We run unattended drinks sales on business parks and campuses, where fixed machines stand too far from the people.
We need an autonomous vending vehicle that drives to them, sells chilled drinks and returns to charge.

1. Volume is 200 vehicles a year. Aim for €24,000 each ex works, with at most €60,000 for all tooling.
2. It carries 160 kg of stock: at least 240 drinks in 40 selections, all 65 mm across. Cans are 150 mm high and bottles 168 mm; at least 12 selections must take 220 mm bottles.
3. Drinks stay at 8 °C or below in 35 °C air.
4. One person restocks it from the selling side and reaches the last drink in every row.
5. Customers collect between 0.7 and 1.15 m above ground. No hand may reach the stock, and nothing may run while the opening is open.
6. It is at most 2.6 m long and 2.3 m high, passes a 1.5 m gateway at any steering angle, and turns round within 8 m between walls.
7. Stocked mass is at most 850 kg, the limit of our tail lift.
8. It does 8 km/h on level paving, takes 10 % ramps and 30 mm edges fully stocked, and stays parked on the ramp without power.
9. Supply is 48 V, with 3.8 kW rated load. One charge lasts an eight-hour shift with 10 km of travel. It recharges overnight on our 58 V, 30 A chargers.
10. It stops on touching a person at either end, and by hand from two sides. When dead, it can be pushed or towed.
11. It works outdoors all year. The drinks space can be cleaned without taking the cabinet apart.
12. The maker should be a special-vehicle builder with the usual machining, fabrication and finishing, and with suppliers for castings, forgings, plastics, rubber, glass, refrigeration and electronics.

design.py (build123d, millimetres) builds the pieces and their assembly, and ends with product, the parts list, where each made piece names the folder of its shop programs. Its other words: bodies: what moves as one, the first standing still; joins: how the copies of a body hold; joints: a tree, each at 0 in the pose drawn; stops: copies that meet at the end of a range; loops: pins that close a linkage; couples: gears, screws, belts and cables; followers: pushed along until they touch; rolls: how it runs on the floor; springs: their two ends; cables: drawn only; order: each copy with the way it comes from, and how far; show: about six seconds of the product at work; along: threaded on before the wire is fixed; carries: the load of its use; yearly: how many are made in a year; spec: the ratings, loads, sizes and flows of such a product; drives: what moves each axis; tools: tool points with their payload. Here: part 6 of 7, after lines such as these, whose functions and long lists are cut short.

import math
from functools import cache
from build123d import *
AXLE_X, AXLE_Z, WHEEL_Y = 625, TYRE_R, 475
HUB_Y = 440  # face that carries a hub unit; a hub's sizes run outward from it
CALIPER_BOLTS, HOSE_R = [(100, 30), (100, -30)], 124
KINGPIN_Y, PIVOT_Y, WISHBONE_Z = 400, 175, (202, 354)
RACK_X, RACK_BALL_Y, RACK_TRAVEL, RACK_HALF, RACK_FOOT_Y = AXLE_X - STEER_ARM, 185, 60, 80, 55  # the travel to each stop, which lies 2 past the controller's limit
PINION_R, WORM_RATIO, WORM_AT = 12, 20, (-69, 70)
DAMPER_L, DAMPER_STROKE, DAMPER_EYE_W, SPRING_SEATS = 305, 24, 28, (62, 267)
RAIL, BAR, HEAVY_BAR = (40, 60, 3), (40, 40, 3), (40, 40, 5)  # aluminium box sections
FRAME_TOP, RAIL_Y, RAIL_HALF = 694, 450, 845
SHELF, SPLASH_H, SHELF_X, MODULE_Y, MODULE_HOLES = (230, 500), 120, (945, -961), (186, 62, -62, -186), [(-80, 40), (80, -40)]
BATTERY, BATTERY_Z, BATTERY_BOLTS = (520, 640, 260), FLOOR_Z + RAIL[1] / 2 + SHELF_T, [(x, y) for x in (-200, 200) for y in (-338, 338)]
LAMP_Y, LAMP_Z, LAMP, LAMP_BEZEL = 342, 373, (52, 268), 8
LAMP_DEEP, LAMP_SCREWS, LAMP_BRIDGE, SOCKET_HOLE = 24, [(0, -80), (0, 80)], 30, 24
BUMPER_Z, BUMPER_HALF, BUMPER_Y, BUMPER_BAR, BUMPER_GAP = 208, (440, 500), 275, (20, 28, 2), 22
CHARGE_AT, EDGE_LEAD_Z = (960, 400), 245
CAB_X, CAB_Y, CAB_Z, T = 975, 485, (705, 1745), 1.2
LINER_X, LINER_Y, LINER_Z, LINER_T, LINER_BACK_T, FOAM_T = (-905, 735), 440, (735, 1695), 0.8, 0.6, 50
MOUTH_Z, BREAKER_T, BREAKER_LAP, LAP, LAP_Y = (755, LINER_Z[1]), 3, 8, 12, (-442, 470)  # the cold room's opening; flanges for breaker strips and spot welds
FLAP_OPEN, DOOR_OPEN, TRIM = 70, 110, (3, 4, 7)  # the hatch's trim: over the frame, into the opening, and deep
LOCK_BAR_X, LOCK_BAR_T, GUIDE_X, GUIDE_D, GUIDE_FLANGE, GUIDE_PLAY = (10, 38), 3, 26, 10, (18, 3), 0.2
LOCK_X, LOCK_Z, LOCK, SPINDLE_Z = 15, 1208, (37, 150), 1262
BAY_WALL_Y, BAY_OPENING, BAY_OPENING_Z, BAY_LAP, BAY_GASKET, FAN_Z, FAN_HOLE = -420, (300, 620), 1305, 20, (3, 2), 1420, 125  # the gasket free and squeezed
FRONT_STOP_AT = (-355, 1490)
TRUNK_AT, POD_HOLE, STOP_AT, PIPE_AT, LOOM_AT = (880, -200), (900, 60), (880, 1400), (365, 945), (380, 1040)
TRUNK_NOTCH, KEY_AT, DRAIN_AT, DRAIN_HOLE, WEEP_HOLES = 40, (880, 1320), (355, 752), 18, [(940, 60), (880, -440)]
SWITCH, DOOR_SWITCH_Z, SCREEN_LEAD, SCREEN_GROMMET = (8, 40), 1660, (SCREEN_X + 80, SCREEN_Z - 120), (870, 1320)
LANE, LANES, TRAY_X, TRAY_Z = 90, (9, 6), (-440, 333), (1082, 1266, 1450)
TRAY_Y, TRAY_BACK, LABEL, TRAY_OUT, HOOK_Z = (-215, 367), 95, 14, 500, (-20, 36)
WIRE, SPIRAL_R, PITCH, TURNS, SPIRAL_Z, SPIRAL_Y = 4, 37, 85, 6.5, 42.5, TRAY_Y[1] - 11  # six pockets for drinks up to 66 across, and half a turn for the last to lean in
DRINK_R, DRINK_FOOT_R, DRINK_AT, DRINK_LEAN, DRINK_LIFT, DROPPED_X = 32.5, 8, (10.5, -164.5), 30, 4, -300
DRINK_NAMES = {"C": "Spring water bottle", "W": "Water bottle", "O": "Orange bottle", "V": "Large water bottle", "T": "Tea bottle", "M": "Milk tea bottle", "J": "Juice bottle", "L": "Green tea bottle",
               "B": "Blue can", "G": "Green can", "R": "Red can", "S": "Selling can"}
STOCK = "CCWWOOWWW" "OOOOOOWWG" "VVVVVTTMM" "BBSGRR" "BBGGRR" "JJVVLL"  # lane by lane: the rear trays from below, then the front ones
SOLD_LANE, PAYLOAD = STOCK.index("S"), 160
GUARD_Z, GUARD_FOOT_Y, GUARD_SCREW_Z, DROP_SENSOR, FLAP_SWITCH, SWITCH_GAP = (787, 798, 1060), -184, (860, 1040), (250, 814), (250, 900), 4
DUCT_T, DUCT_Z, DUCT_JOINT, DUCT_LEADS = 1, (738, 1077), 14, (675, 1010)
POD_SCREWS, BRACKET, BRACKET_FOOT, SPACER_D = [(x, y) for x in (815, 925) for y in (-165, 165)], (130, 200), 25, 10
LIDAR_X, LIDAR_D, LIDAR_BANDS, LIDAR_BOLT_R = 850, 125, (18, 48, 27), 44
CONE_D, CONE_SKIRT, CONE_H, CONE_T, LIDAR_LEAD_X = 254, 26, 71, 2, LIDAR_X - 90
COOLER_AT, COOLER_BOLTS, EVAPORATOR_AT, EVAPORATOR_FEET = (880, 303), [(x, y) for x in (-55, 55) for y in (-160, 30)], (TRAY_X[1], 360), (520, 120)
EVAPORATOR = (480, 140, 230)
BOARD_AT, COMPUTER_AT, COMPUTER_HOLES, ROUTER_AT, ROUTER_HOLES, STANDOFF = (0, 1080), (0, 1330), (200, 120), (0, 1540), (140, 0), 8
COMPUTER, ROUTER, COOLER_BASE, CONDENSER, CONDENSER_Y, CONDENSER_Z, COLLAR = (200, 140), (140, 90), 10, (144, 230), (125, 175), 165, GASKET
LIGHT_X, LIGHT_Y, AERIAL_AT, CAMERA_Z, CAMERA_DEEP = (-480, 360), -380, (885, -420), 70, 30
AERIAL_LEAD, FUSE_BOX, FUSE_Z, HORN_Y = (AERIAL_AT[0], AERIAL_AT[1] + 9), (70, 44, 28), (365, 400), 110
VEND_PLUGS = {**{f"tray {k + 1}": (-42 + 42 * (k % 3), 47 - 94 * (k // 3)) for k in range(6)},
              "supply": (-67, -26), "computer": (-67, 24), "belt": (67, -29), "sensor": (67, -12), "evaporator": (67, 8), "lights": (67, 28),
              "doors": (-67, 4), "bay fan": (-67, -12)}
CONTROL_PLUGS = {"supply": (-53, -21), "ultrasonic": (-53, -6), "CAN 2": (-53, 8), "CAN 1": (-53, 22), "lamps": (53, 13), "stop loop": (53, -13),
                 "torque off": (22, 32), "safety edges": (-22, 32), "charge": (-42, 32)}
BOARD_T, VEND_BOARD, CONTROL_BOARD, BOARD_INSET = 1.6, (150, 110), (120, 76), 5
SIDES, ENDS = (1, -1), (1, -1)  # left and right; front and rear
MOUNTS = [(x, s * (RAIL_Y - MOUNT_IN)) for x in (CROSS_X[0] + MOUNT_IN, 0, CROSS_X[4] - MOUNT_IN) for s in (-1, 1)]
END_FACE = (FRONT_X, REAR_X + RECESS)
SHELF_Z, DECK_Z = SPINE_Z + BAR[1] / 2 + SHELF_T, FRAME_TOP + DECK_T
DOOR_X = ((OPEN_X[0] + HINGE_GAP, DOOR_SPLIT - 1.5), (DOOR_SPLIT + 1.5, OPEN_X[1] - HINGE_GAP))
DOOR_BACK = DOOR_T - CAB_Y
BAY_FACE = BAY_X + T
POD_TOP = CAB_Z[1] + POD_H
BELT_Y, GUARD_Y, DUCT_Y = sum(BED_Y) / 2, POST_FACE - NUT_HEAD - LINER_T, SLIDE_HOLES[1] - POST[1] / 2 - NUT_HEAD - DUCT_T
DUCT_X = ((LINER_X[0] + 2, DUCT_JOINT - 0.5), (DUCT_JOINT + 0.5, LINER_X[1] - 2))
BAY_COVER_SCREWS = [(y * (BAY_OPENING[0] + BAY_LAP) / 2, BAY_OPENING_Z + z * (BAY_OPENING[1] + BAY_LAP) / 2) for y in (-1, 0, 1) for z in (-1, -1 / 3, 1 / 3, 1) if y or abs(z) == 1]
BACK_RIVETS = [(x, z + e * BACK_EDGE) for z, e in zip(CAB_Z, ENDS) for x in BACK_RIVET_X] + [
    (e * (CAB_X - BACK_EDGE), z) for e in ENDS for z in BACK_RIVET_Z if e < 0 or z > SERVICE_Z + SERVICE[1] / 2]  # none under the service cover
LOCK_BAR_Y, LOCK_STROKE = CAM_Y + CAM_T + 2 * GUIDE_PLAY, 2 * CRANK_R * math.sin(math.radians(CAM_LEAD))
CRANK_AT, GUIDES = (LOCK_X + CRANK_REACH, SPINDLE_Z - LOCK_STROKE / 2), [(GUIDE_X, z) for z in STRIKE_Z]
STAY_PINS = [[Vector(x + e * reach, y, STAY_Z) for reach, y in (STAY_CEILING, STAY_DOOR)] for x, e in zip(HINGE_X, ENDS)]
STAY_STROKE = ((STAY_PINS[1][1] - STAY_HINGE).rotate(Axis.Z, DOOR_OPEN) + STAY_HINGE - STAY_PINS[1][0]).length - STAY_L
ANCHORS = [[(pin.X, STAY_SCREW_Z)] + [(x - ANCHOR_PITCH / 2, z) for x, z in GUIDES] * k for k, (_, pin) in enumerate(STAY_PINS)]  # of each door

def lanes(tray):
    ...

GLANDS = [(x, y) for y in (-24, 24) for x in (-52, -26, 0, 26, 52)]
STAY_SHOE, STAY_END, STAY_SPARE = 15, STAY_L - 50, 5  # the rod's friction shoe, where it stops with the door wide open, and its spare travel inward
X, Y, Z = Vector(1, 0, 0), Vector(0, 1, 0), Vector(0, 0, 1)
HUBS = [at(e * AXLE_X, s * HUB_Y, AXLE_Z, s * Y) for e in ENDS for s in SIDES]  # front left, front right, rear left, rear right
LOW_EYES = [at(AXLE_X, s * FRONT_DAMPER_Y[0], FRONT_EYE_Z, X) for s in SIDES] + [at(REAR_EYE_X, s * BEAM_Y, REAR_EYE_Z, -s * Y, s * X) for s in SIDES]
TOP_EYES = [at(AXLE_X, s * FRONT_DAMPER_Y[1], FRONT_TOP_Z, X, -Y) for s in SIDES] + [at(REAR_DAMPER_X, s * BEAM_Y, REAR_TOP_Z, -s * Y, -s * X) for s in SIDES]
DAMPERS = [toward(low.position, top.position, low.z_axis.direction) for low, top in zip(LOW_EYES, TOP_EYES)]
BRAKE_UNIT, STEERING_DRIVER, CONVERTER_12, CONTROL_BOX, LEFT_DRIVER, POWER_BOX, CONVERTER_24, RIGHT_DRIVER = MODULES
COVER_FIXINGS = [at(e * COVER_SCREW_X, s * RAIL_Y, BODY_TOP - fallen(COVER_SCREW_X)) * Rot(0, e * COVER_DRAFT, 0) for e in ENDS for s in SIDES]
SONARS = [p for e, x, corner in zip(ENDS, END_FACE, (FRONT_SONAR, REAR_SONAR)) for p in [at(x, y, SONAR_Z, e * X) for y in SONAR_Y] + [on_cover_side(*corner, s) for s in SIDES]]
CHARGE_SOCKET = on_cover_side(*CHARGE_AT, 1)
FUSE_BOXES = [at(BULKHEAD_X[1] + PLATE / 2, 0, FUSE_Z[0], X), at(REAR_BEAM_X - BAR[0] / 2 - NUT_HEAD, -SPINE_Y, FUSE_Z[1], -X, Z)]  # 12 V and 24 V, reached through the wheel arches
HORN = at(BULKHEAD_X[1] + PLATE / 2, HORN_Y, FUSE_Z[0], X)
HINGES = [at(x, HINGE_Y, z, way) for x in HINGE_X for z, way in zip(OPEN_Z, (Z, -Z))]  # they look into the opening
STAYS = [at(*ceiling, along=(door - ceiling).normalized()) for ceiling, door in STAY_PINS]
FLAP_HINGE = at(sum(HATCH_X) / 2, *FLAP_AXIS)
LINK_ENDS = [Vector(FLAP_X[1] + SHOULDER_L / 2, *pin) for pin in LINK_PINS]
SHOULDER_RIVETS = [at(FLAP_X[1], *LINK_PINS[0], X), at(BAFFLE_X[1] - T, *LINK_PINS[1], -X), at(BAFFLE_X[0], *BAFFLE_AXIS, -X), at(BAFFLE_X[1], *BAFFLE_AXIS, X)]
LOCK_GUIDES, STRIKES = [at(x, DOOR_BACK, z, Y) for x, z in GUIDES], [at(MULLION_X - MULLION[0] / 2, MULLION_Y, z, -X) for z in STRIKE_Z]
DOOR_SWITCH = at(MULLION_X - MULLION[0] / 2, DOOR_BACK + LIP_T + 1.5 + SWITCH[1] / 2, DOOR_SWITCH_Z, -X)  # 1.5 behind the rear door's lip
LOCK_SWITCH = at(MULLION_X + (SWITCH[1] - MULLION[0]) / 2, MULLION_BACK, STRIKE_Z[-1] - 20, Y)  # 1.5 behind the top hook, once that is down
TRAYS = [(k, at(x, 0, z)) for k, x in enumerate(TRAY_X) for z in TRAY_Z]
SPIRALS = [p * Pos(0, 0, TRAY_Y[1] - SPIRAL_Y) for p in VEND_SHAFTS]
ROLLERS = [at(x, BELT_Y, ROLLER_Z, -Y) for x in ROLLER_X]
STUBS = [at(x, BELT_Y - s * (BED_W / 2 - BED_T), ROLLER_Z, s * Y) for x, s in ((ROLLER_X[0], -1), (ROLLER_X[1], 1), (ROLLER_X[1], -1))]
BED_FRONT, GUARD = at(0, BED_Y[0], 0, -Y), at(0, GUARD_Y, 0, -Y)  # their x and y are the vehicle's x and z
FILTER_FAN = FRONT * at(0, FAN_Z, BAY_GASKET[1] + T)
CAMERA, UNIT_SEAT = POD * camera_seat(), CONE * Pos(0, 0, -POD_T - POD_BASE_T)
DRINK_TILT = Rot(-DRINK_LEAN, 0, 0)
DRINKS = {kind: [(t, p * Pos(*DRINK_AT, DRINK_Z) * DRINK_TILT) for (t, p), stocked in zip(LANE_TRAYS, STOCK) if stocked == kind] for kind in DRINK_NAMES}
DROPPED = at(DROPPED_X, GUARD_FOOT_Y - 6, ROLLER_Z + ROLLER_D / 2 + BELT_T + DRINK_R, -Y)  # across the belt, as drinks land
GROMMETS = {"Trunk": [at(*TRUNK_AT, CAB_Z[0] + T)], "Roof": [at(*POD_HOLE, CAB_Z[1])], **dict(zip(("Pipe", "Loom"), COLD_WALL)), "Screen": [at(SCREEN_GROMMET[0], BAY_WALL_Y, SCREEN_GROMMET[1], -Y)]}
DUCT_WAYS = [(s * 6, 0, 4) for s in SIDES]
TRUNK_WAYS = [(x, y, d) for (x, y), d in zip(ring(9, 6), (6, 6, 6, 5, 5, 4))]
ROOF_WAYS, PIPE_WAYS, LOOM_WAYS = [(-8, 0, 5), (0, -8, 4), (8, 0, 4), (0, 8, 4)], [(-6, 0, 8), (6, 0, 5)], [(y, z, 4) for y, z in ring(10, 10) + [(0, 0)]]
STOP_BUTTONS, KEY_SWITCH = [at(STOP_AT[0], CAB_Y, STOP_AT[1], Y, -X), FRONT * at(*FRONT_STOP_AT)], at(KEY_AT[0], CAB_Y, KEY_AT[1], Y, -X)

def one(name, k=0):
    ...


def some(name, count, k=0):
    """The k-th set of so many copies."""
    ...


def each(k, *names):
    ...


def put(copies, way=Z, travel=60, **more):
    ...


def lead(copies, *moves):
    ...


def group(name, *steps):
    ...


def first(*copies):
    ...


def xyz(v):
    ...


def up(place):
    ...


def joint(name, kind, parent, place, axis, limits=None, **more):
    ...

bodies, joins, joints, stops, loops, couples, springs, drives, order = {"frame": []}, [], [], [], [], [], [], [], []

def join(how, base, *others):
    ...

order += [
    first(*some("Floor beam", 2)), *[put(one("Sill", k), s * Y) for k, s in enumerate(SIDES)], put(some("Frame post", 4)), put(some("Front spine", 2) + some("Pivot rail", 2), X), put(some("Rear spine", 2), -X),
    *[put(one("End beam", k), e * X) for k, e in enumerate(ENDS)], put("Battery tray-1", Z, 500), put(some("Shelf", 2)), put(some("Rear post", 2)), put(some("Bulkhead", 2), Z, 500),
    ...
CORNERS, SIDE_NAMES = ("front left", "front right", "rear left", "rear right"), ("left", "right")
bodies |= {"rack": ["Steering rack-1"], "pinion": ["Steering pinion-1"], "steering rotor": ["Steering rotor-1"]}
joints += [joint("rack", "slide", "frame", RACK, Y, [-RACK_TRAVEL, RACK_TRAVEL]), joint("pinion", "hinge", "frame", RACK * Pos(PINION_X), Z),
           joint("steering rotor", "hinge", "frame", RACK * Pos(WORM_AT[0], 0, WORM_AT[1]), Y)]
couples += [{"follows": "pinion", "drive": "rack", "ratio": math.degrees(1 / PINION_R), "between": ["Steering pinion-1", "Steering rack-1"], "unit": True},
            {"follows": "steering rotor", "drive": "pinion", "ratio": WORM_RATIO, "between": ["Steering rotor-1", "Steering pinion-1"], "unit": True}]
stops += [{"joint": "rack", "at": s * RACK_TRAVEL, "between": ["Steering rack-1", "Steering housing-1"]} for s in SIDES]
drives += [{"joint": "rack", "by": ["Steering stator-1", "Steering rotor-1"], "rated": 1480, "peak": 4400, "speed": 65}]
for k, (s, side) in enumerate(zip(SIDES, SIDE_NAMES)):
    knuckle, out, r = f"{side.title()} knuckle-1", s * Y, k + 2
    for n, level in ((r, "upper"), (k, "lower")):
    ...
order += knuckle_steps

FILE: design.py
for k, corner in enumerate(CORNERS):
    arm = f"{SIDE_NAMES[k % 2]} {('lower wishbone', 'trailing arm')[k // 2]}"
    carrier_body = f"{SIDE_NAMES[k % 2]} {('knuckle', 'trailing arm')[k // 2]}"
    bodies[arm] += each(k, "Damper bolt", "Damper nut")
    bodies[f"{corner} damper"], bodies[f"{corner} damper rod"] = each(k, "Damper body", "Coil spring"), [one("Damper rod", k)]
    bodies[f"{corner} wheel"] = [*each(k, "Hub", "Hub nut", "Hub bearing inner ring", "Brake disc", "Wheel", "Tyre", "Wheel cap"), *some("Wheel stud", 4, k), *some("Wheel nut", 4, k),
                                 *[one("Reducer output", k - 2)] * (k > 1)]
    joints += [joint(f"{corner} damper", "hinge", arm, LOW_EYES[k], up(LOW_EYES[k])), joint(f"{corner} damper rod", "slide", f"{corner} damper", DAMPERS[k], up(DAMPERS[k]), [-DAMPER_STROKE, DAMPER_STROKE]),
               joint(f"{corner} wheel", "hinge", carrier_body, HUBS[k], Y)]
    loops.append({"between": ["frame", f"{corner} damper rod"], "at": xyz(TOP_EYES[k]), "axis": xyz(up(TOP_EYES[k]))})
    springs.append({"copy": one("Coil spring", k), "from": [f"{corner} damper", xyz(DAMPERS[k] * Pos(0, 0, SPRING_SEATS[0]))], "to": [f"{corner} damper rod", xyz(DAMPERS[k] * Pos(0, 0, SPRING_SEATS[1]))]})

# Electrics and bodywork of the chassis; battery, skirts and covers go on last, and come off with the cabinet in place
bodywork = [
    put("Battery-1", -Y, 950), put(some("Battery bolt", 4), -Z, 25), *[lead([one("Battery nut", k), one("Battery nut", k + 2)], 70 * Z, -300 * s * Y) for k, s in enumerate(SIDES)],
    put(["Fuse box-1", "Horn-1"], X), put(some("Bulkhead screw", 4), X, 20), put("Fuse box-2", -X), put(some("Fuse box screw", 2), -X, 20),
    group("controller", first("Control box-1"), put("Control board-1"), put(some("Control board screw", 4)), put("Control lid-1"), put(some("Lid screw", 4))),
    lead(["@controller", *each(0, "Steering driver", "Converter 12 V", "Brake unit")], 40 * Z, 300 * X), lead([*some("Drive controller", 2), *each(0, "Power box", "Converter 24 V")], 40 * Z, -300 * X),
    *[lead(some("Module screw", 8, k), 220 * Z, 300 * e * X) for k, e in enumerate(ENDS)]]
for k, (s, side) in enumerate(zip(SIDES, SIDE_NAMES)):
    join("press", one("Side skirt", k), *some("Skirt nut", 4, k))
    join("weld", one("Side skirt", k), *some("Arch lip", 2, k))
    bodywork += [group(f"{side} skirt", first(one("Side skirt", k)), put(some("Arch lip", 2, k), -s * Y), put(some("Skirt nut", 4, k), Z, 20)), put(f"@{side} skirt", s * Y, 120),
                 put(some("Sill screw", 3, k), s * Y, 30), lead(some("Skirt screw", 4, k), -230 * Z, 150 * s * Y)]
for k, (e, end) in enumerate(zip(ENDS, ("Front", "Rear"))):
    cover, bar, edge = each(0, f"{end} cover", f"{end} bumper bar", f"{end} safety edge")
    join("glue", cover, *some("Cover nut", 2, k))
    join("glue", bar, edge)
    join("crimp", bar, *some("Bumper rivet nut", 2, k))
    join("press", bar, *some("Bumper plug", 2, k))
    fittings = [put(some(("Head lamp", "Tail lamp")[k], 2), e * X, 40), put(some("Lamp clamp", 4, k), -e * X, 40), put(some("Lamp screw", 4, k), -e * X, 20),
                *[put(one(name, n), way * up(SONARS[n]), 30) for n in range(5 * k, 5 * k + 5) for name, way in (("Ultrasonic sensor", 1), ("Sensor nut", -1))],
                *[put("Charge socket-1", up(CHARGE_SOCKET), 40), put("Socket nut-1", -up(CHARGE_SOCKET), 40)] * (k == 0)]
    bodywork += [group(f"{end.lower()} cover", first(cover), put(some("Cover nut", 2, k), Z, 20), *fittings), put(f"@{end.lower()} cover", e * X, 330),
                 *[put(one("Cover screw", n), -up(COVER_FIXINGS[n]), 760) for n in (2 * k, 2 * k + 1)],
                 group(f"{end.lower()} bumper", first(bar), put(some("Bumper rivet nut", 2, k), -e * X, 30), put(edge, e * X), *[put(one("Bumper plug", 2 * k + n), -s * e * Y, 20) for n, s in enumerate(SIDES)]),
                 put(some("Bumper spacer", 2, k), e * X), put(f"@{end.lower()} bumper", e * X), lead(some("Bumper screw", 2, k), -100 * e * X, -200 * Z)]

# The cabinet: shell and liner are spot welded on their flanges, sealed and coated apart, and meet only through breaker strips and foam; the liner goes in from behind, and the back is sealed and riveted on after it
join("weld", "Cabinet floor-1", *each(0, "Rear wall", "Front wall", "Partition", "Bay wall"), *some("Nut plate", 6), "Pivot block-1", "Pivot block-3")
join("weld", "Roof-1", *each(0, "Rear wall", "Front wall", "Partition", "Bay wall"), "Pivot block-2", "Pivot block-4")
join("glue", "Back wall-1", *each(0, "Cabinet floor", "Roof", "Rear wall", "Front wall", "Partition"))
join("weld", "Bay wall-1", "Front wall-1", "Partition-1")
for k, (deck, wall) in enumerate((("Liner floor-1", "Liner rear-1"), ("Liner ceiling-1", "Liner front-1"))):
    join("weld", wall, *each(0, "Liner floor", "Liner ceiling", "Liner back"))
    join("weld", deck, "Liner back-1", *some("Post foot", 8, k))
    join("glue", one("Breaker rail", k), deck, ("Cabinet floor-1", "Roof-1")[k])
    join("glue", one("Breaker stile", k), wall)
join("weld", "Liner floor-1", "Mullion seat-1")
for k in range(16):
    join("weld", one("Rack post", k % 8), one("Post foot", k))
for k in range(8):
    join("crimp", one("Rack post", 2 * (k % 4) + k // 4), *some("Post nut", 2, k))
for k, base in enumerate(("Mullion seat-1", "Liner ceiling-1")):
    join("crimp", base, *some("Mullion nut", 2, k))
join("weld", "Mullion-1", *some("Mullion foot", 2))
join("press", "Mullion-1", *some("Strike pin", 3))
join("glue", "Liner floor-1", *some("Floor drain", 2), *some("Sleeper", 4))
join("snap", "Front duct wall-1", "Duct grommet-1")
join("glue", "Cabinet foam-1", *each(0, "Liner back", "Liner floor", "Liner ceiling", "Back wall", "Cabinet floor", "Roof"))
join("glue", "Liner ceiling-1", *some("Light strip", 2), *some("Stay plate", 2))  # the plates are bonded as well as riveted, to spread their pull over the thin sheet
join("glue", "Roof-1", "Aerial-1")
join("glue", "Mullion-1", "Door switch-1", "Lock switch-1")
join("glue", "Service cover-1", "Condenser collar-1")
join("glue", "Bay cover-1", "Bay gasket-1")
join("snap", "Bay cover-1", "Filter fan-1")
join("snap", "Bay wall-1", "Screen grommet-1")
join("press", "Front wall-1", *some("Bay cover nut", len(BAY_COVER_SCREWS)))
join("press", "Cabinet floor-1", *some("Cooler nut", 4))
join("press", "Back wall-1", *some("Service nut", 4))
join("press", "Partition-1", *some("Standoff", 10))
join("snap", "Cabinet floor-1", "Hole plug-1", "Hole plug-3")
join("snap", "Roof-1", "Hole plug-2", "Hole plug-4")
join("snap", "Guard-1", "Drop sensor-1", "Flap switch-1")
join("snap", "Cabinet floor-1", "Trunk grommet-1")
join("snap", "Roof-1", "Roof grommet-1")
for k, wall in enumerate(("Partition-1", "Liner front-1")):
    join("snap", wall, *each(k, "Pipe grommet", "Loom grommet"))
join("glue", "Liner front-1", "Drain sleeve-1")
for k in range(4):
    join("press", one("Pivot block", k), one("Door bush", k))
bodies["key"] = ["Key barrel-1"]  # the key comes out
joints.append(joint("key", "hinge", "frame", KEY_SWITCH, -Y, [0, 90], holds_by=["Key switch-1", "Key barrel-1"]))
cabinet = [
    first("Cabinet floor-1"), put(some("Cooler nut", 4), -Z, 15), put(some("Nut plate", 6)), put(["Pivot block-1", "Pivot block-3"], Y, 40),
    group("partition", first("Partition-1"), put(some("Standoff", 10), -X, 15)), put("@partition", Z, 1100),
    group("roof", first("Roof-1"), put(["Pivot block-2", "Pivot block-4"], Y, 40)), put("@roof", Z, 60), put("Bay wall-1", X, 200), put("Rear wall-1", -X),
    group("front wall", first("Front wall-1"), put(some("Bay cover nut", len(BAY_COVER_SCREWS)), -X, 15)), put("@front wall", X, 100),
    lead("Breaker rail-1", 30 * Z, 1000 * Y), lead("Breaker rail-2", -30 * Z, 1000 * Y),
    group("liner", first("Liner floor-1"), put(some("Post foot", 8) + ["Mullion seat-1"]), put(some("Rack post", 8)), put(some("Post foot", 8, 1)), put("Liner ceiling-1"), put("Liner rear-1", -X), put("Liner front-1", X),
          put("Liner back-1", Y), put(some("Post nut", 16), -Y, 20), put(some("Mullion nut", 2), Z, 20), put(some("Mullion nut", 2, 1), -Z, 20), put(some("Breaker stile", 2), -Y)), lead("@liner", 10 * Y, 8 * Z, 1000 * Y),
    group("back", first("Back wall-1"), put(some("Service nut", 4), -Y, 15)), put("@back", Y), put(some("Back rivet", len(BACK_RIVETS)), Y, 15),
    lead("Drain sleeve-1", -75 * X, 60 * Z, -900 * Y), lead(some("Floor drain", 2), 100 * Z, -400 * Y),
    {"put": ["Cabinet foam-1"], "in_place": "poured"},
    *[put(one(f"{name} grommet", k), up(p), 10) for name, places in GROMMETS.items() for k, p in enumerate(places)],
    *[put(one("Door bush", k), up(p), 20) for k, p in enumerate(HINGES)], lead("Evaporator-1", 25 * Z, -1000 * Y), put(some("Evaporator rivet", 4), Z, 15), put(some("Light strip", 2), -Y, 120),
    *[{**lead(one(f"{end} duct wall"), e * shift * X, 25 * Z, -900 * Y), "turn": {"at": [DUCT_X[k][k], DUCT_Y - LAP, 0], "axis": xyz(Z), "angle": -swing * e}}
      for k, (end, e, swing, shift) in enumerate(zip(("Rear", "Front"), ENDS, (30, 45), (60, 135)))],
    *[lead(some("Duct screw", 2, k), -20 * Y, 50 * ENDS[k % 2] * X, -900 * Y) for k in range(4)], put("Duct grommet-1", -Y, 10),
    lead("Condensing unit-1", 50 * Z, 420 * Y), lead(some("Cooler screw", 4), 300 * Z, 420 * Y),
    put("Stop button-1", Y, 30), put("Stop button-2", X, 30), put(each(0, "Key switch", "Key barrel"), Y, 30),
    *[lead(copy, -400 * Y, 250 * X) for copy in each(0, "Stop button nut", "Stop contacts", "Key switch nut", "Key contacts")],
    *[lead(copy, -60 * X, -FRONT_STOP_AT[0] * Y, 250 * X) for copy in each(1, "Stop button nut", "Stop contacts")],
    put(each(0, "Vending board", "Computer", "Router"), X, 200), put(some("Bay screw", 10), X, 200), put("Aerial-1"),
    group("service cover", first("Service cover-1"), put("Condenser collar-1", -Y)), put("@service cover", Y), put(some("Service screw", 4), Y, 15)]

# The conveyor; it, the fences, the guard and the mullion are screwed in, and come out for cleaning
join("press", "Conveyor bed-1", *some("Belt motor nut", 2), *some("Fence nut", 6))
join("snap", "Conveyor bed-1", *some("Bed grommet", 2))
bodies |= {"drive roller": each(0, "Drive roller", "Set screw", "Belt shaft", "Roller bearing outer ring"), "idler roller": ["Idler roller-1", "Roller bearing outer ring-2", "Roller bearing outer ring-3"]}
joints += [joint("drive roller", "hinge", "frame", ROLLERS[0], Y), joint("idler roller", "hinge", "frame", ROLLERS[1], Y)]
couples.append({"follows": "idler roller", "drive": "drive roller", "between": ["Idler roller-1", "Drive roller-1"], "belt": "Belt-1"})
drives.append({"joint": "drive roller", "by": ["Belt motor-1", "Belt shaft-1"], "rated": 0.6, "peak": 1.5, "speed": 600})
stub_steps = []
for k, p in enumerate(STUBS):
    join("press", ("Drive roller-1", "Idler roller-1")[k > 0], one("Roller bearing outer ring", k))
    stub_steps.append([put(each(k, "Roller bearing outer ring", "Roller bearing inner ring"), -up(p), 20), put(one("Roller stub", k), -up(p), 20)])
cabinet += [
    group("conveyor", first("Conveyor bed-1"), put(some("Belt motor nut", 2) + some("Fence nut", 6), Y, 15), put("Bed grommet-1", -Y, 10), put("Bed grommet-2", Y, 10),
          group("drive roller", first("Drive roller-1"), *stub_steps[0]), put("@drive roller"),
          group("idler roller", first("Idler roller-1"), *stub_steps[1], *stub_steps[2]), put("@idler roller"), *[put(one("Stub screw", k), -up(p), 20) for k, p in enumerate(STUBS)],
          put(each(0, "Belt motor", "Belt shaft"), -Y, 30), put(some("Belt motor washer", 2), -Y, 10), put(some("Belt motor screw", 2), -Y, 40), put("Set screw-1", X, 40), {"put": ["Belt-1"], "in_place": "threaded"}),
    lead(some("Sleeper", 4), 25 * Z, -300 * Y), lead("@conveyor", 25 * Z, -300 * Y), lead(some("Bed screw", 8), 60 * Z, -400 * Y), put("Guard-1", -Y, 300), put(some("Guard screw", 8), -Y, 20), put(each(0, "Drop sensor", "Flap switch"), -Y, 30),
    put("Dropped can-1", -Y, 300), lead("Rear fence-1", 10 * Z, -80 * Y), lead("Front fence-1", 10 * Z, -80 * Y), put(some("Fence screw", 6), -Y, 15)]
TO_HATCH = DROP_SENSOR[0] - DROPPED_X
bodies["dropped can"] = ["Dropped can-1"]
joints.append(joint("dropped can", "slide", "frame", DROPPED, X, [0, TO_HATCH], loose=True))  # it lies free on the belt, which carries it to the hatch

# The trays
DOORS_OPEN = {"lock handle": 90, "front door": DOOR_OPEN, "rear door": DOOR_OPEN}
lane, followers, tools = 0, [], []
for t, (k, place) in enumerate(TRAYS):
    name, pan, count = f"tray {t + 1}", one(("Rear tray", "Front tray")[k], t % 3), LANES[k]
    numbers, dividers = range(lane, lane + count), [one("Divider", lane - t + n) for n in range(count - 1)]
    motors, shafts = [one("Vend motor", n) for n in numbers], [one("Vend shaft", n) for n in numbers]
    ribs, prices = some(("Rear tray rib", "Front tray rib")[k], 2, t % 3), one(("Rear price rail", "Front price rail")[k], t % 3)
    bodies[name] = [pan, prices, *ribs, *dividers, *motors, *some("Slide drawer rail", 2, t), *some("Tray rivet", 4, t)]
    joints.append(joint(name, "slide", "frame", place, -Y, [0, TRAY_OUT], comes_out=True, after=DOORS_OPEN))  # the slides' catches, which lock it in for the road, are not drawn
    stops += [{"joint": name, "at": 0, "between": each(2 * t, "Slide drawer rail", "Slide cabinet rail")}]
    join("snap", pan, *dividers, *motors)
    join("weld", pan, *ribs)
    join("glue", pan, prices)
    tools.append({"on": pan, "at": xyz(place * Pos(0, sum(TRAY_Y) / 2)), "payload_kg": round(PAYLOAD * count / len(STOCK), 1)})  # its share of the full stock
    steps = [first(pan), put(ribs, -Z), put(prices, -Y, 20)]
    for n, s in enumerate(SIDES):
        steps += [put(one("Slide drawer rail", 2 * t + n), s * X), put(some("Tray rivet", 2, 2 * t + n), -s * X, 15)]
        cabinet += [put(one("Slide cabinet rail", 2 * t + n), -s * X, 30), put(some("Post rivet", 2, 2 * t + n), -s * X, 20)]
    steps += [put(dividers, Z, 140), put(motors + shafts, Y, 30)]
    for n in numbers:
        bodies[f"spiral {n + 1}"] = each(n, "Spiral", "Coupling", "Vend shaft")
        joints.append(joint(f"spiral {n + 1}", "hinge", name, SPIRALS[n], -Y))
        drives.append({"joint": f"spiral {n + 1}", "by": each(n, "Vend motor", "Vend shaft"), "rated": 1.5, "peak": 3, "speed": 150})
        join("snap", one("Coupling", n), *each(n, "Spiral", "Vend shaft"))
    steps += [put([one("Coupling", n) for n in numbers], -Y, 30), put([one("Spiral", n) for n in numbers], -Y, 30)]
    drinks = [(kind, one(DRINK_NAMES[kind], n), p) for kind, places in DRINKS.items() for n, (tray_number, p) in enumerate(places) if tray_number == t]
    for kind, copy, p in drinks:
        bodies[copy.lower()] = [copy]
        if kind == "S":
            joints.append(joint(copy.lower(), "slide", name, p, -Y, [0, 2 * PITCH], loose=True))  # pushed over the edge, it falls on the belt
            followers.append({"joint": copy.lower(), "between": [copy, one("Spiral", SOLD_LANE)], "pushed": True})
        else:
            joints.append(joint(copy.lower(), "slide", name, p, up(p), [0, DRINK_LIFT], loose=True))  # it only leans in its spiral, and lifts right out of a drawn tray
    steps.append(put([copy for kind, copy, p in drinks], up(DRINK_TILT), 200))  # the stock goes in last of all
    cabinet += [group(name, *steps), put("@" + name, -Y, 800)]
    lane += count
cabinet += [group("mullion", first("Mullion-1"), put("Mullion foot-1", -Z), put("Mullion foot-2"), put("Door switch-1", -X), put("Lock switch-1", Y)), put("@mullion", -Y),
            put(some("Mullion screw", 2), Z, 20), put(some("Mullion screw", 2, 1), -Z, 20)]

# The doors: all that is welded to a skin is welded and coated first; pane, core and the coated panel are bonded in after, and the rest is screwed or riveted
FRONT_FITTINGS = [*each(0, "Hatch frame", "Hatch trim", "Flap hinge fixed leaf", "Screen housing", "Screen glass", "Lock case", "Pickup box"), *some("Door screw", 6), *some("Box rivet", 4),
                  *some("Bar spacer", 3), *some("Bar guide", 3), *some("Guide screw", 3)]
door_steps = []
for k, end in enumerate(("Rear", "Front")):
    skin, panel, foam, glass, gasket = each(0, f"{end} door", f"{end} door panel", f"{end} door foam", f"{end} glass", f"{end} door gasket")
    beds, anchors, blocks = some(f"{end} glass bed", 2), [one("Door anchor", k + n) for n in range(len(ANCHORS[k]))], each(k, "Hinge block", "Pin block")
    bodies[f"{end.lower()} door"] = [skin, panel, foam, glass, gasket, *beds, *anchors, *blocks, *each(k, "Door pivot", "Top pivot", "Pivot set screw", "Stay bracket"), *some("Stay screw", 2, k),
                                     *(FRONT_FITTINGS if k else ["Door lip-1"])]
    join("weld", skin, *blocks, *anchors)
    join("glue", skin, foam, beds[0])
    join("glue", glass, *beds)
    join("glue", panel, foam, beds[1], gasket, *anchors)
    door_steps.append([first(skin), put(blocks + anchors, Y), put(("Door lip-1", "@hatch")[k], ENDS[k] * Y), {"put": beds[:1], "in_place": "poured"}, put(glass, Y), put(foam, Y),
                       {"put": beds[1:], "in_place": "poured"}, put(panel, Y), put(one("Pivot set screw", k), Y, 20), put(gasket, Y)])
    door, stay, after, brake_pair = f"{end.lower()} door", f"{end.lower()} stay", {"lock handle": 90} if k else {"lock handle": 90, "front door": DOOR_OPEN}, each(k, "Stay rod", "Stay sleeve")
    bodies[stay], bodies[f"{stay} rod"] = [one("Stay sleeve", k)], [one("Stay rod", k)]
    joints += [joint(door, "hinge", "frame", HINGES[2 * k], -ENDS[k] * Z, [0, DOOR_OPEN], after=after, holds_by=brake_pair), joint(stay, "hinge", "frame", STAYS[k], Z),
               joint(f"{stay} rod", "slide", stay, STAYS[k], STAYS[k].x_axis.direction, [-STAY_SPARE, round(STAY_STROKE, 2)], after=after)]
    loops.append({"between": [door, f"{stay} rod"], "at": xyz(STAY_PINS[k][1]), "axis": xyz(Z)})
    stops.append({"joint": door, "at": DOOR_OPEN, "between": brake_pair})
    cabinet += [put(each(k, "Stay plate", "Stay sleeve", "Stay rod", "Stay bracket"), -Y), put(some("Stay rivet", 2, k), -Z, 15)]
bodies |= {"flap": each(0, "Flap", "Flap hinge moving leaf", "Flap pad", "Shoulder rivet"), "baffle link": ["Baffle link-1"], "baffle": ["Baffle-1", *some("Shoulder rivet", 4)[1:]],
           "lock handle": each(0, "Lock handle", "Lock cam", "Crank pin", "Cam washer", "Cam screw"), "lock bar": ["Lock bar-1", *some("Lock hook", 3)]}
loops.append({"between": ["lock bar", "lock handle"], "type": "slot", "along": xyz(X), "at": xyz(Vector(CRANK_AT[0], LOCK_BAR_Y + LOCK_BAR_T / 2, CRANK_AT[1])), "axis": xyz(Y)})
loops.append({"between": ["baffle link", "baffle"], "at": xyz(LINK_ENDS[1]), "axis": xyz(X)})  # at no angle of the flap is there more than 60 for a hand to pass both
joints += [joint("flap", "hinge", "front door", FLAP_HINGE, X, [0, FLAP_OPEN], holds_by="hand"),
           joint("baffle link", "hinge", "flap", LINK_ENDS[0], X), joint("baffle", "hinge", "front door", SHOULDER_RIVETS[3], -X),
           joint("lock handle", "hinge", "front door", Vector(LOCK_X, -CAB_Y, SPINDLE_Z), -Y, [0, 90], holds_by=["Lock case-1", "Lock handle-1"]),
           joint("lock bar", "slide", "front door", LOCK_GUIDES[1], Z, [0, round(LOCK_STROKE, 2)])]
stops += [{"joint": "lock bar", "at": end, "between": ["Lock bar-1", "Bar guide-2"]} for end in joints[-1]["range"]]
stops += [{"joint": "flap", "at": 0, "between": ["Flap-1", "Hatch frame-1"]}, {"joint": "flap", "at": FLAP_OPEN, "between": ["Flap hinge moving leaf-1", "Flap hinge fixed leaf-1"]}]
join("weld", "Rear door-1", "Door lip-1")
join("weld", "Hatch frame-1", "Front door-1", "Flap hinge fixed leaf-1")
join("weld", "Flap-1", "Flap hinge moving leaf-1")
join("weld", "Lock bar-1", *some("Lock hook", 3))
join("press", "Lock cam-1", "Crank pin-1")
join("glue", "Hatch frame-1", "Hatch trim-1")
join("glue", "Flap-1", "Flap pad-1")
join("stake", "Flap-1", "Shoulder rivet-1")
join("stake", "Baffle-1", *some("Shoulder rivet", 4)[1:])


def stay_screws(k, x, **more):
    """They come through the other door's opening, at x; for the rear door's, the front door stands aside."""
    return [{**lead(one("Stay screw", 2 * k + n), 9 * Y, 5 * s * X, -40 * Z, 100 * Y, (x - STAY_PINS[k][1].X) * X, -250 * Y), **more} for n, s in enumerate(SIDES)]


# Doors are hung, and their stays and the top pivots' set screws are tightened, with the doors standing open; here they go in shut
cabinet += [
    group("front door", group("hatch", first("Hatch frame-1"), put("Flap-1", Y), put(["Flap hinge fixed leaf-1", "Flap hinge moving leaf-1"], Y)), *door_steps[1], put("Hatch trim-1", -Y),
          put(each(0, "Screen housing", "Screen glass"), -Y), put(each(0, "Lock case", "Lock handle"), -Y, 90),
          put(some("Door screw", 6), Y, 15), put("Flap pad-1", Y), put("Baffle link-1", X, 20), put("Shoulder rivet-1", X, 15),
          group("pickup box", first("Pickup box-1"), put("Baffle-1", -Z, 200), put("Shoulder rivet-3", -X, 15), put("Shoulder rivet-4", X, 15)), put("@pickup box", Y, 200), put(some("Box rivet", 4), Y, 15),
          put("Shoulder rivet-2", -X, 15), group("lock cam", first("Lock cam-1"), put("Crank pin-1", Y, 20)), *[put(copy, Y, 20) for copy in ("@lock cam", "Cam washer-1", "Cam screw-1")],
          put(some("Bar spacer", 3), Y, 20), group("lock bar", first("Lock bar-1"), put(some("Lock hook", 3), Y)), put("@lock bar", Y), put(some("Bar guide", 3), Y, 20), put(some("Guide screw", 3), Y, 20)),
    put("@front door", -Y, 260), put("Door pivot-2", -Z), put("Top pivot-2"), put(some("Strike pin", 3), -X, 50), *stay_screws(1, -700),
    group("rear door", *door_steps[0]),
    {**lead("@rear door", -25 * X, -100 * Y), "turn": {"at": [DOOR_X[1][0], DOOR_BACK, 0], "axis": [0, 0, 1], "angle": 4}}, put("Door pivot-1", -Z), put("Top pivot-1"),
    *stay_screws(0, 400, aside={copy: [0, -400, 0] for name in ("front door", "lock handle", "lock bar", "flap", "baffle link", "baffle") for copy in bodies[name]}),
    put(["Hole plug-1", "Hole plug-3"], -Z, 20), put(["Hole plug-2", "Hole plug-4"], Z, 20)]

# The pod is screwed on from inside the bay, which is then shut; and all together
join("weld", "Pod base-1", "Lidar bracket-1")
join("press", "Pod base-1", *some("Pod nut", 4))
join("glue", "Pod shell-1", "Pod base-1", "Lidar bracket-1")
cabinet += [
    group("pod", first("Pod shell-1"), put("Camera-1", up(CAMERA), 40), put("Camera nut-1", -up(CAMERA), 40),
          group("pod base", first("Pod base-1"), put("Lidar bracket-1"), put(some("Pod nut", 4), Z, 15)), put("@pod base", -Z, 170), put(some("Lidar spacer", 3)), put("Lidar cone-1", Z, 80),
          put("Lidar grommet-1", -X, 10), put(each(0, "Lidar base", "Lidar window", "Lidar cap")), put("Inertial unit-1", -Z, 170), put(some("Lidar screw", 3), -Z, 260)), put("@pod"),
    *[lead(one(name, k), -200 * Z, -y / 4 * Y, 250 * X) for name in ("Pod washer", "Pod screw") for k, (x, y) in enumerate(POD_SCREWS)],
    group("bay cover", first("Bay cover-1"), put("Bay gasket-1", -X), put("Filter fan-1", X, 70)), put("@bay cover", X, 70), put(some("Bay cover screw", len(BAY_COVER_SCREWS)), X, 15)]

order += [put(some("Cabinet pad", 6)), group("cabinet", *cabinet), put("@cabinet"),
          *[lead(one("Cabinet bolt", k), *([-190 * Z, math.copysign(300, y) * Y] if x else [-750 * Z])) for k, (x, y) in enumerate(MOUNTS)], *bodywork]
for k, p in enumerate(HUBS):
    order += [put(each(k, "Wheel", "Tyre", "Wheel cap"), up(p), 150), put(some("Wheel nut", 4, k), up(p), 40)]


def cable(d, *corners, finish="black rubber"):
    """Runs through corners (x, y, z), or (x, y, z, body) off the frame; each is rounded to four diameters where there is room."""
    points, names = [Vector(*tuple(c)[:3]) for c in corners], [c[3] if len(tuple(c)) > 3 else "frame" for c in corners]
    legs = [b - a for a, b in zip(points, points[1:])]
    through = [[names[0], xyz(points[0]), xyz(legs[0].normalized())]]
    for k, (a, b) in enumerate(zip(legs, legs[1:])):
        reach = min(4 * d * math.tan(math.radians(a.get_angle(b)) / 2), a.length * (0.48 if k else 0.96), b.length * (0.48 if k < len(legs) - 2 else 0.96))
        through += [[names[k + 1], xyz(points[k + 1] + leg.normalized() * reach * s), xyz(leg.normalized())] for leg, s in ((a, -1), (b, 1))]
    return {"d": d, "finish": finish, "through": through + [[names[-1], xyz(points[-1]), xyz(legs[-1].normalized())]]}


# Supply rails; the key switch, on a pair of its own, closes the battery's wake input, and the battery's own switch then makes them live
#   48 V, 200 A: battery, on a plus and a minus core, through the power box's main fuse and contactor; each branch has a fuse for its cable: two drive controllers (80 A; 100 A peak each, on a plus
#     and a minus core of 16 mm2 with a gland each) and the steering driver (20 A, 2.5 mm2; 30 A peak); ahead of the contactor, the condensing unit (10 A, 1 mm2) and both converters (15 A, 2.5 mm2)
#   Charging, 30 A, 4 mm2: the socket's contacts are dead until the charger's 12 V pilot, on a pair in the same cable, closes the two-pole charge relay in the power box. The socket's plug switch
#     goes to the control board, where it is read and also opens the contactor's coil circuit, so that the vehicle can't drive off while plugged in
#   24 V, 20 A: converter by 4 mm2 to its fuse box, and on (5 A, 1 mm2) to the vending board. This switches 45 vend motors (one at a time, 0.4 A; a shunt shows it the running one's home switch),
#     the belt motor (0.8 A, both ways), the evaporator's fans and the light bars, feeds the filter fan, and reads drop sensor, probe, and the flap's, rear door's and lock's switches
#   12 V, 30 A: converter by 4 mm2 to its fuse box, and on to control board (7.5 A, 1 mm2), brake unit (15 A, 1.5 mm2) and computer (10 A, 1 mm2). The control board feeds ultrasonic sensors, horn,
#     and head, tail, stop, left and right turn lamps, each on a core of its own; the computer feeds screen, router, lidar, camera and inertial unit, and starts the condensing unit by the probe.
#     The aerial has one lead to the router and one to the inertial unit's receiver
#   The vehicle drives only while the rear door is home, the lock's hooks are down, the flap is shut and no plug is in the socket; an open flap also stops belt and spirals
#   Each drive controller has its motor's phases on one cable, and encoder and parking brake on another; so has the steering driver. Two CAN lines join them, battery and brake unit to the control board
#   Both stop buttons and both safety edges lie in series on two channels of opposite polarity, joined by the control board's copper alone: one holds the contactor's coil, the other the three
#     drives' safe torque off, on a pair in their CAN leads; either cuts the drives and drops the parking brakes. The board reads both and the contactor's mirror contact, and won't start again if they disagree
# A sale: the belt runs as the drink falls, and a drink that lands standing is tripped by a cheek's hem, 76 over the belt, and passes under it lying. For the lanes over the pick-up box
#   the belt first runs 3.2 s rearward, under the rear cheek, and then back. It stops when the drop sensor sees the drink, and only then is the sale closed
# Brake hoses, refrigerant lines and the drain hoses stand among the cables, and the ties that hold the runs, 200 apart, are not drawn
RUN_Z, PLUG_Z, REAR_PLUG, FRONT_PLUG = FRAME_TOP - BAR[1] - 5.5, SHELF_Z + 26, SHELF_X[1] + 80, SHELF_X[0] - 80  # the runs are tied under the cross beams
GLAND_AT = [tuple((POWER_BOX * Pos(x, y, 102)).position) for x, y in GLANDS]
TRUNK = [(TRUNK_AT[0] + x, TRUNK_AT[1] + y) for x, y, d in TRUNK_WAYS]
BATTERY_PLUG, REAR_FUSE_X = (15 - BATTERY[0] / 2, BATTERY_Z + BATTERY[2] + 12), FUSE_BOXES[1].position.X - FUSE_BOX[2] / 2


def gland(k, z):
    return [GLAND_AT[k], (*GLAND_AT[k][:2], z)]


def rear_plug(y, out, z, dz=0):
    """Out of a plug on the rear shelf, and up to z."""
    return [(REAR_PLUG, y, PLUG_Z + dz), (REAR_PLUG + out, y, PLUG_Z + dz), (REAR_PLUG + out, y, z)]


def front_plug(y, out, z, dz=0):
    """Down from z into a plug on the front shelf."""
    return [(FRONT_PLUG - out, y, z), (FRONT_PLUG - out, y, PLUG_Z + dz), (FRONT_PLUG, y, PLUG_Z + dz)]


def run(y, start=-830, end=760):
    return [(start, y, RUN_Z), (end, y, RUN_Z)]


def header(k, z):
    """Down from z into way k of the control box."""
    return front_plug(MODULE_Y[3] - 30 + 10 * (k % 7), 22 + 10 * (k // 7), z, 7 - 7 * (k // 7))


def fused(y, dz):
    """Out of the 12 V fuse box."""
    x = FUSE_BOXES[0].position.X + FUSE_BOX[2]
    return [(x, y, FUSE_Z[0] + dz), (x + 45, y, FUSE_Z[0] + dz)]


def jumper(d, start, end, out, body="frame"):
    return cable(d, *[(*p, body) for p in (Vector(start), Vector(start) + out, Vector(end) + out, Vector(end))])


cables = [
    *[cable(12, (BATTERY_PLUG[0], y, BATTERY_PLUG[1]), (-420, y, BATTERY_PLUG[1]), (-600, y + 32, BATTERY_PLUG[1]), *rear_plug(y + 32, 70, BATTERY_PLUG[1])[::-1], finish="#e0661a plastic") for y in (47, 62)],
    cable(5, (BATTERY_PLUG[0], -50, BATTERY_PLUG[1]), (-350, -50, BATTERY_PLUG[1]), (-350, -50, RUN_Z), (760, -50, RUN_Z), (760, -50, 470), *header(6, 470)),
    *[cable(9, *gland(k, z), *rear_plug(y, 52, z)[::-1], finish="#e0661a plastic") for k, y, z in ((0, 171, 440), (1, 181, 460), (5, -151, 480), (6, -161, 500))],
    cable(8, *gland(7, 400), *rear_plug(-30, 36, 400)[::-1]),
    cable(8, *gland(2, RUN_Z), *run(88), *front_plug(72, 45, RUN_Z)),
    cable(8, *gland(8, RUN_Z), *run(0), *front_plug(-50, 45, RUN_Z)),
    cable(10, *gland(3, RUN_Z), *run(104), (CHARGE_AT[0], 300, RUN_Z), (CHARGE_AT[0], 300, CHARGE_AT[1]), (CHARGE_SOCKET * Pos(0, 0, -30)).position),
    cable(3, (CHARGE_SOCKET * Pos(0, 8, -30)).position, (CHARGE_AT[0] + 8, 260, CHARGE_AT[1]), (CHARGE_AT[0] + 8, 260, 430), *header(16, 430)),
    cable(6, *gland(4, RUN_Z), *run(118), (*TRUNK[1], RUN_Z), (*TRUNK[1], 780), (COOLER_AT[0], 0, 780), (COOLER_AT[0], COOLER_AT[1] - 137, 780)),
    cable(5, *gland(9, RUN_Z), *run(-16), *header(5, RUN_Z)),
    *[cable(5, *rear_plug(y, 24, RUN_Z, 6), *run(lane, -810), *header(k, RUN_Z)) for k, y, lane in ((14, 190, 134), (15, -171, -140))],
    cable(5, *front_plug(30, 24, 380)[::-1], *header(13, 380)),
    cable(5, *front_plug(152, 24, 410)[::-1], *header(12, 410)),
    cable(10, *fused(-22, -10), *front_plug(-80, 40, FUSE_Z[0] - 10)),
    cable(6, *fused(-22, 12), *header(11, FUSE_Z[0] + 12)),
    cable(6, *fused(22, 12), *front_plug(164, 26, FUSE_Z[0] + 12)),
    cable(10, (REAR_PLUG, -60, PLUG_Z), (REAR_FUSE_X, -60, PLUG_Z), (REAR_FUSE_X, -60, FUSE_Z[1] - FUSE_BOX[0] / 2)),
    cable(4, (HORN * Pos(0, 30, 15)).position, (HORN * Pos(0, 70, 15)).position, (790, HORN_Y, FUSE_Z[0] + 70), *header(10, FUSE_Z[0] + 70))]
for n, (x, y) in enumerate(CONTROL_PLUGS.values()):  # from the board's plugs to the enclosure's header
    way, z = y if x < 0 or n > 5 else math.copysign(29, y), 33 - 3.5 * max(0, n - 5)
    corners = [(x, y, 12 + BOARD_T), (x, y, z), *[(x - 30, way, z)] * (way != y), (-67, way, z)]
    cables.append(cable(3, *[(CONTROL_BOX * Pos(*c)).position for c in corners]))
for k, (s, side) in enumerate(zip(SIDES, SIDE_NAMES)):
    arm, knuckle, plug_z = f"{side} trailing arm", f"{side} knuckle", AXLE_Z + 78
    for d, y, end, out in ((12, 195, (214, -196)[k], 55), (7, 170, (200, -182)[k], 30)):  # phases; encoder and brake
        cables.append(cable(d, (-AXLE_X, s * y, plug_z, arm), (-AXLE_X, s * y, 400 + d, arm), *rear_plug(end, out, 400 + d)[::-1]))
    # Brake hoses
    x, y, ports = AXLE_X - HOSE_R, s * (HUB_Y - 8), (176 + 8 * k, 192 + 8 * k)
    cables += [cable(5, (x, y, AXLE_Z, knuckle), (x, s * 380, AXLE_Z, knuckle), (x - 130, s * 200, 285), (x - 30, s * 90, 285), (770, s * 90, 285), (770, ports[0], 300 + 15 * k), *front_plug(ports[0], 45, 300 + 15 * k)),
               cable(5, (-x, y, AXLE_Z, arm), (-x, s * 394, AXLE_Z, arm), (-430, s * 394, AXLE_Z, arm), (-430, s * 394, 380, arm), (-430, s * 160, 440), (-430, s * 160, RUN_Z), (790, s * 160, RUN_Z),
                     (790, s * 160, 540), *front_plug(ports[1], 30, 540))]
for d, y, end in ((8, 130, 58), (5, 150, 44)):  # steering phases and encoder
    cables.append(cable(d, (RACK_X + WORM_AT[0], y, WISHBONE_Z[1] + WORM_AT[1] + 40), (RACK_X + WORM_AT[0], y, 560 + 2 * d), (740, y, 560 + 2 * d), *front_plug(end, 60, 560 + 2 * d)))

# Lamps, ultrasonic sensors and safety edges
for e, (end, x) in enumerate(zip(ENDS, END_FACE)):
    backs = [(SONARS[5 * e + k] * Pos(0, 0, -22)).position for k in (4, 0, 1, 2, 3)]
    lamps, edge_x, inward = [Vector(x - end * LAMP_DEEP, s * LAMP_Y, LAMP_Z) for s in SIDES], x + end * 60, -end * X
    cables += [jumper(4, a + 4 * Y, b - 4 * Y, 30 * inward) for a, b in zip(backs[1:3], backs[2:4])] + [jumper(5, *lamps, 40 * inward)]
    for s, corner, near in ((-1, backs[0], backs[1]), (1, backs[4], backs[3])):
        cables.append(cable(4, corner + 4 * Z, corner + 4 * Z - s * 30 * Y, near + s * 4 * Y + 60 * inward, near + s * 4 * Y))
    feeds = [(4, [backs[2] + 5 * Z, backs[2] + 5 * Z + 60 * inward]), (5, [lamps[1] + 20 * Z, lamps[1] + 20 * Z + 70 * inward]),
             (4, [(edge_x, 0, BUMPER_Z + BUMPER_BAR[1] / 2), (edge_x, 0, EDGE_LEAD_Z), (x - end * 45, 0, EDGE_LEAD_Z), (x - end * 45, 0, 440)])]
    for n, (d, start) in enumerate(feeds):
        z = tuple(start[-1])[2]
        cables.append(cable(d, *start, *header(n, z)) if e == 0 else cable(d, *start, (-900, 12 * n - 124, z), (-900, 12 * n - 124, RUN_Z), (760, 12 * n - 124, RUN_Z), *header(7 + n, RUN_Z)))

# The equipment bay and the pod
BOARD_X, UNIT_X = BAY_FACE - T + STANDOFF + BOARD_T, BAY_FACE - T + STANDOFF + 20
COMPUTER_Z, COMPUTER_SIDE = (COMPUTER_AT[1] - COMPUTER[1] / 2, COMPUTER_AT[1] + COMPUTER[1] / 2), COMPUTER_AT[0] + COMPUTER[0] / 2 - 8


def board_plug(name, x):
    y, z = BOARD_AT[0] + VEND_PLUGS[name][0], BOARD_AT[1] + VEND_PLUGS[name][1]
    return [(BOARD_X, y, z), (x, y, z)]


def under_computer(y):
    return [(UNIT_X, y, COMPUTER_Z[0] - 50), (UNIT_X, y, COMPUTER_Z[0])]


def through_roof(n, z):
    x, y = POD_HOLE[0] + ROOF_WAYS[n][0], POD_HOLE[1] + ROOF_WAYS[n][1]
    return [(x, y, CAB_Z[1] - 60), (x, y, CAB_Z[1] + z)]


def to_pod(n, z):
    x, y = UNIT_X + 12 * n, COMPUTER_SIDE + 40
    return [(x, COMPUTER_SIDE, COMPUTER_AT[1]), (x, y, COMPUTER_AT[1]), (x, y, 1620), *through_roof(n, z)]


UNDER_Z, LOOP_Y, STOP_BACK_X = COMPUTER_Z[0] - 50, BAY_WALL_Y - 20, CAB_X - 47
FAN_PLUG = (FILTER_FAN * Pos(-FAN_HOLE / 2, 0, -45)).position
cables += [
    cable(6, (REAR_FUSE_X, -60, FUSE_Z[1] + FUSE_BOX[0] / 2), (REAR_FUSE_X, -60, 520), (-830, -86, 580), (-830, -86, RUN_Z), (760, -86, RUN_Z), (*TRUNK[2], RUN_Z), (*TRUNK[2], 900),
          (880, BOARD_AT[0] + VEND_PLUGS["supply"][0], 980), *board_plug("supply", 880)[::-1]),
    cable(6, *fused(0, 12), (790, 0, 580), (*TRUNK[0], 580), (*TRUNK[0], UNDER_Z), *under_computer(-30)),
    cable(5, *header(3, 560)[::-1], (*TRUNK[4], 560), (*TRUNK[4], UNDER_Z), *under_computer(-50)),
    cable(5, *header(4, 500)[::-1], (*TRUNK[3], 500), (*TRUNK[3], 820), (890, FRONT_STOP_AT[0], 960), (890, FRONT_STOP_AT[0], FRONT_STOP_AT[1] - 12), (STOP_BACK_X, FRONT_STOP_AT[0], FRONT_STOP_AT[1] - 12)),
    cable(5, (STOP_BACK_X, FRONT_STOP_AT[0], FRONT_STOP_AT[1] + 12), (870, FRONT_STOP_AT[0], FRONT_STOP_AT[1] + 12), (870, FRONT_STOP_AT[0], 1710), (870, 380, 1710), (STOP_AT[0], 380, STOP_AT[1]), (STOP_AT[0], CAB_Y - 47, STOP_AT[1])),
    cable(5, *board_plug("computer", 835), (835, BOARD_AT[0] + VEND_PLUGS["computer"][0], UNDER_Z - 40), *under_computer(10)),
    cable(4, *board_plug("bay fan", 850), (850, -130, 1120), (850, -130, FAN_Z), (FAN_PLUG.X, -130, FAN_Z), FAN_PLUG),
    cable(5, (UNIT_X, ROUTER_AT[0], COMPUTER_Z[1]), (UNIT_X, ROUTER_AT[0], ROUTER_AT[1] - ROUTER[1] / 2)),
    cable(4, (UNIT_X, ROUTER_AT[0], ROUTER_AT[1] + ROUTER[1] / 2), (UNIT_X, ROUTER_AT[0], 1650), (AERIAL_LEAD[0] - 2.3, AERIAL_LEAD[1], 1650), (AERIAL_LEAD[0] - 2.3, AERIAL_LEAD[1], CAB_Z[1])),
    cable(4, (AERIAL_LEAD[0] + 2.3, AERIAL_LEAD[1], CAB_Z[1]), (AERIAL_LEAD[0] + 2.3, AERIAL_LEAD[1], CAB_Z[1] - 60), *through_roof(3, 30), (LIDAR_X + 15, 15, CAB_Z[1] + 70), (UNIT_SEAT * Pos(15, 15, -35)).position),
    cable(5, (SCREEN_LEAD[0], DOOR_BACK - LINER_T, SCREEN_LEAD[1], "front door"), (SCREEN_LEAD[0], LOOP_Y, SCREEN_LEAD[1], "front door"), (SCREEN_LEAD[0], LOOP_Y, 1190, "front door"),  # a loop for the door's swing
          (SCREEN_GROMMET[0], LOOP_Y, 1190), (SCREEN_GROMMET[0], LOOP_Y, SCREEN_GROMMET[1]), (SCREEN_GROMMET[0], -380, SCREEN_GROMMET[1]), (UNIT_X, -260, UNDER_Z), *under_computer(-70)),
    cable(4, (KEY_AT[0], CAB_Y - 45, KEY_AT[1]), (KEY_AT[0], 380, KEY_AT[1]), (955, 380, KEY_AT[1]), (955, 380, 975), (955, TRUNK[5][1], 975), (*TRUNK[5], 900), (*TRUNK[5], 620),
          (760, -66, 620), *run(-66, -350)[::-1], (-350, -66, BATTERY_PLUG[1]), (BATTERY_PLUG[0], -66, BATTERY_PLUG[1])),
    cable(4, *under_computer(50)[::-1], (940, 50, UNDER_Z), (940, 50, 900), (COOLER_AT[0], 70, 796), (COOLER_AT[0], COOLER_AT[1] - 137, 796)),

    cable(5, *to_pod(0, 60), (LIDAR_LEAD_X, 0, CAB_Z[1] + 100), (LIDAR_LEAD_X, 0, POD_TOP + 11), (LIDAR_X - 151, 0, POD_TOP + 11), (LIDAR_X - 151, 0, POD_TOP + 48), (LIDAR_X - 100, 0, POD_TOP + CONE_H + 10), (LIDAR_X - LIDAR_D / 2 - 10, 0, POD_TOP + CONE_H + 10)),
    cable(4, *to_pod(1, 30), (LIDAR_X, 0, CAB_Z[1] + 70), (UNIT_SEAT * Pos(0, 0, -35)).position),
    cable(4, *to_pod(2, CAMERA_Z), (920, 0, CAB_Z[1] + CAMERA_Z), (CAMERA * Pos(0, 0, -CAMERA_DEEP)).position)]

# The cold room
LOOM = [(LOOM_AT[0] + y, LOOM_AT[1] + z) for y, z, d in LOOM_WAYS]
MOTOR_Y, COOLER_Y, CEILING_Z = TRAY_Y[1] + 32, COOLER_AT[1], LINER_Z[1] - 5


def through_wall(name, n, x):
    """From a plug of the vending board through the partition, to x in the cold room."""
    return [*board_plug(name, 822 + 9 * n), (822 + 9 * n, *LOOM[n]), (x, *LOOM[n])]


for t, (k, place) in enumerate(TRAYS):
    name, z, backs = f"tray {t + 1}", place.position.Z + SPIRAL_Z, [place.position.X + x for x in lanes(k)]
    cables += [jumper(4, (a + 10, MOTOR_Y, z), (b - 10, MOTOR_Y, z), 18 * Y, name) for a, b in zip(backs, backs[1:])]
    x, y = 700 - 7 * t, 434 - 6 * (t % 3)
    bight, plug = backs[-1] - TRAY_OUT, backs[-1] + 10  # the loop that pays out as the tray is drawn
    cables.append(cable(4, *through_wall(name, t, x), (x, y, z + 68 - 8 * k), (bight, y, z + 68 - 8 * k), (bight, MOTOR_Y + 28, z, name), (plug, MOTOR_Y + 28, z, name), (plug, MOTOR_Y, z, name)))
sensor_back, flap_switch_back = [(GUARD * Pos(*p, -22)).position for p in (DROP_SENSOR, FLAP_SWITCH)]
door_switch_back, lock_switch_end = [(p * Pos(e * SWITCH[1] / 2, 0, SWITCH[0] / 2)).position for p, e in zip((DOOR_SWITCH, LOCK_SWITCH), ENDS)]
belt_x, sensor_x = [DUCT_LEADS[0] + x for x, z, d in DUCT_WAYS]
evaporator_x = EVAPORATOR_AT[0] + EVAPORATOR[0] / 2 - 18
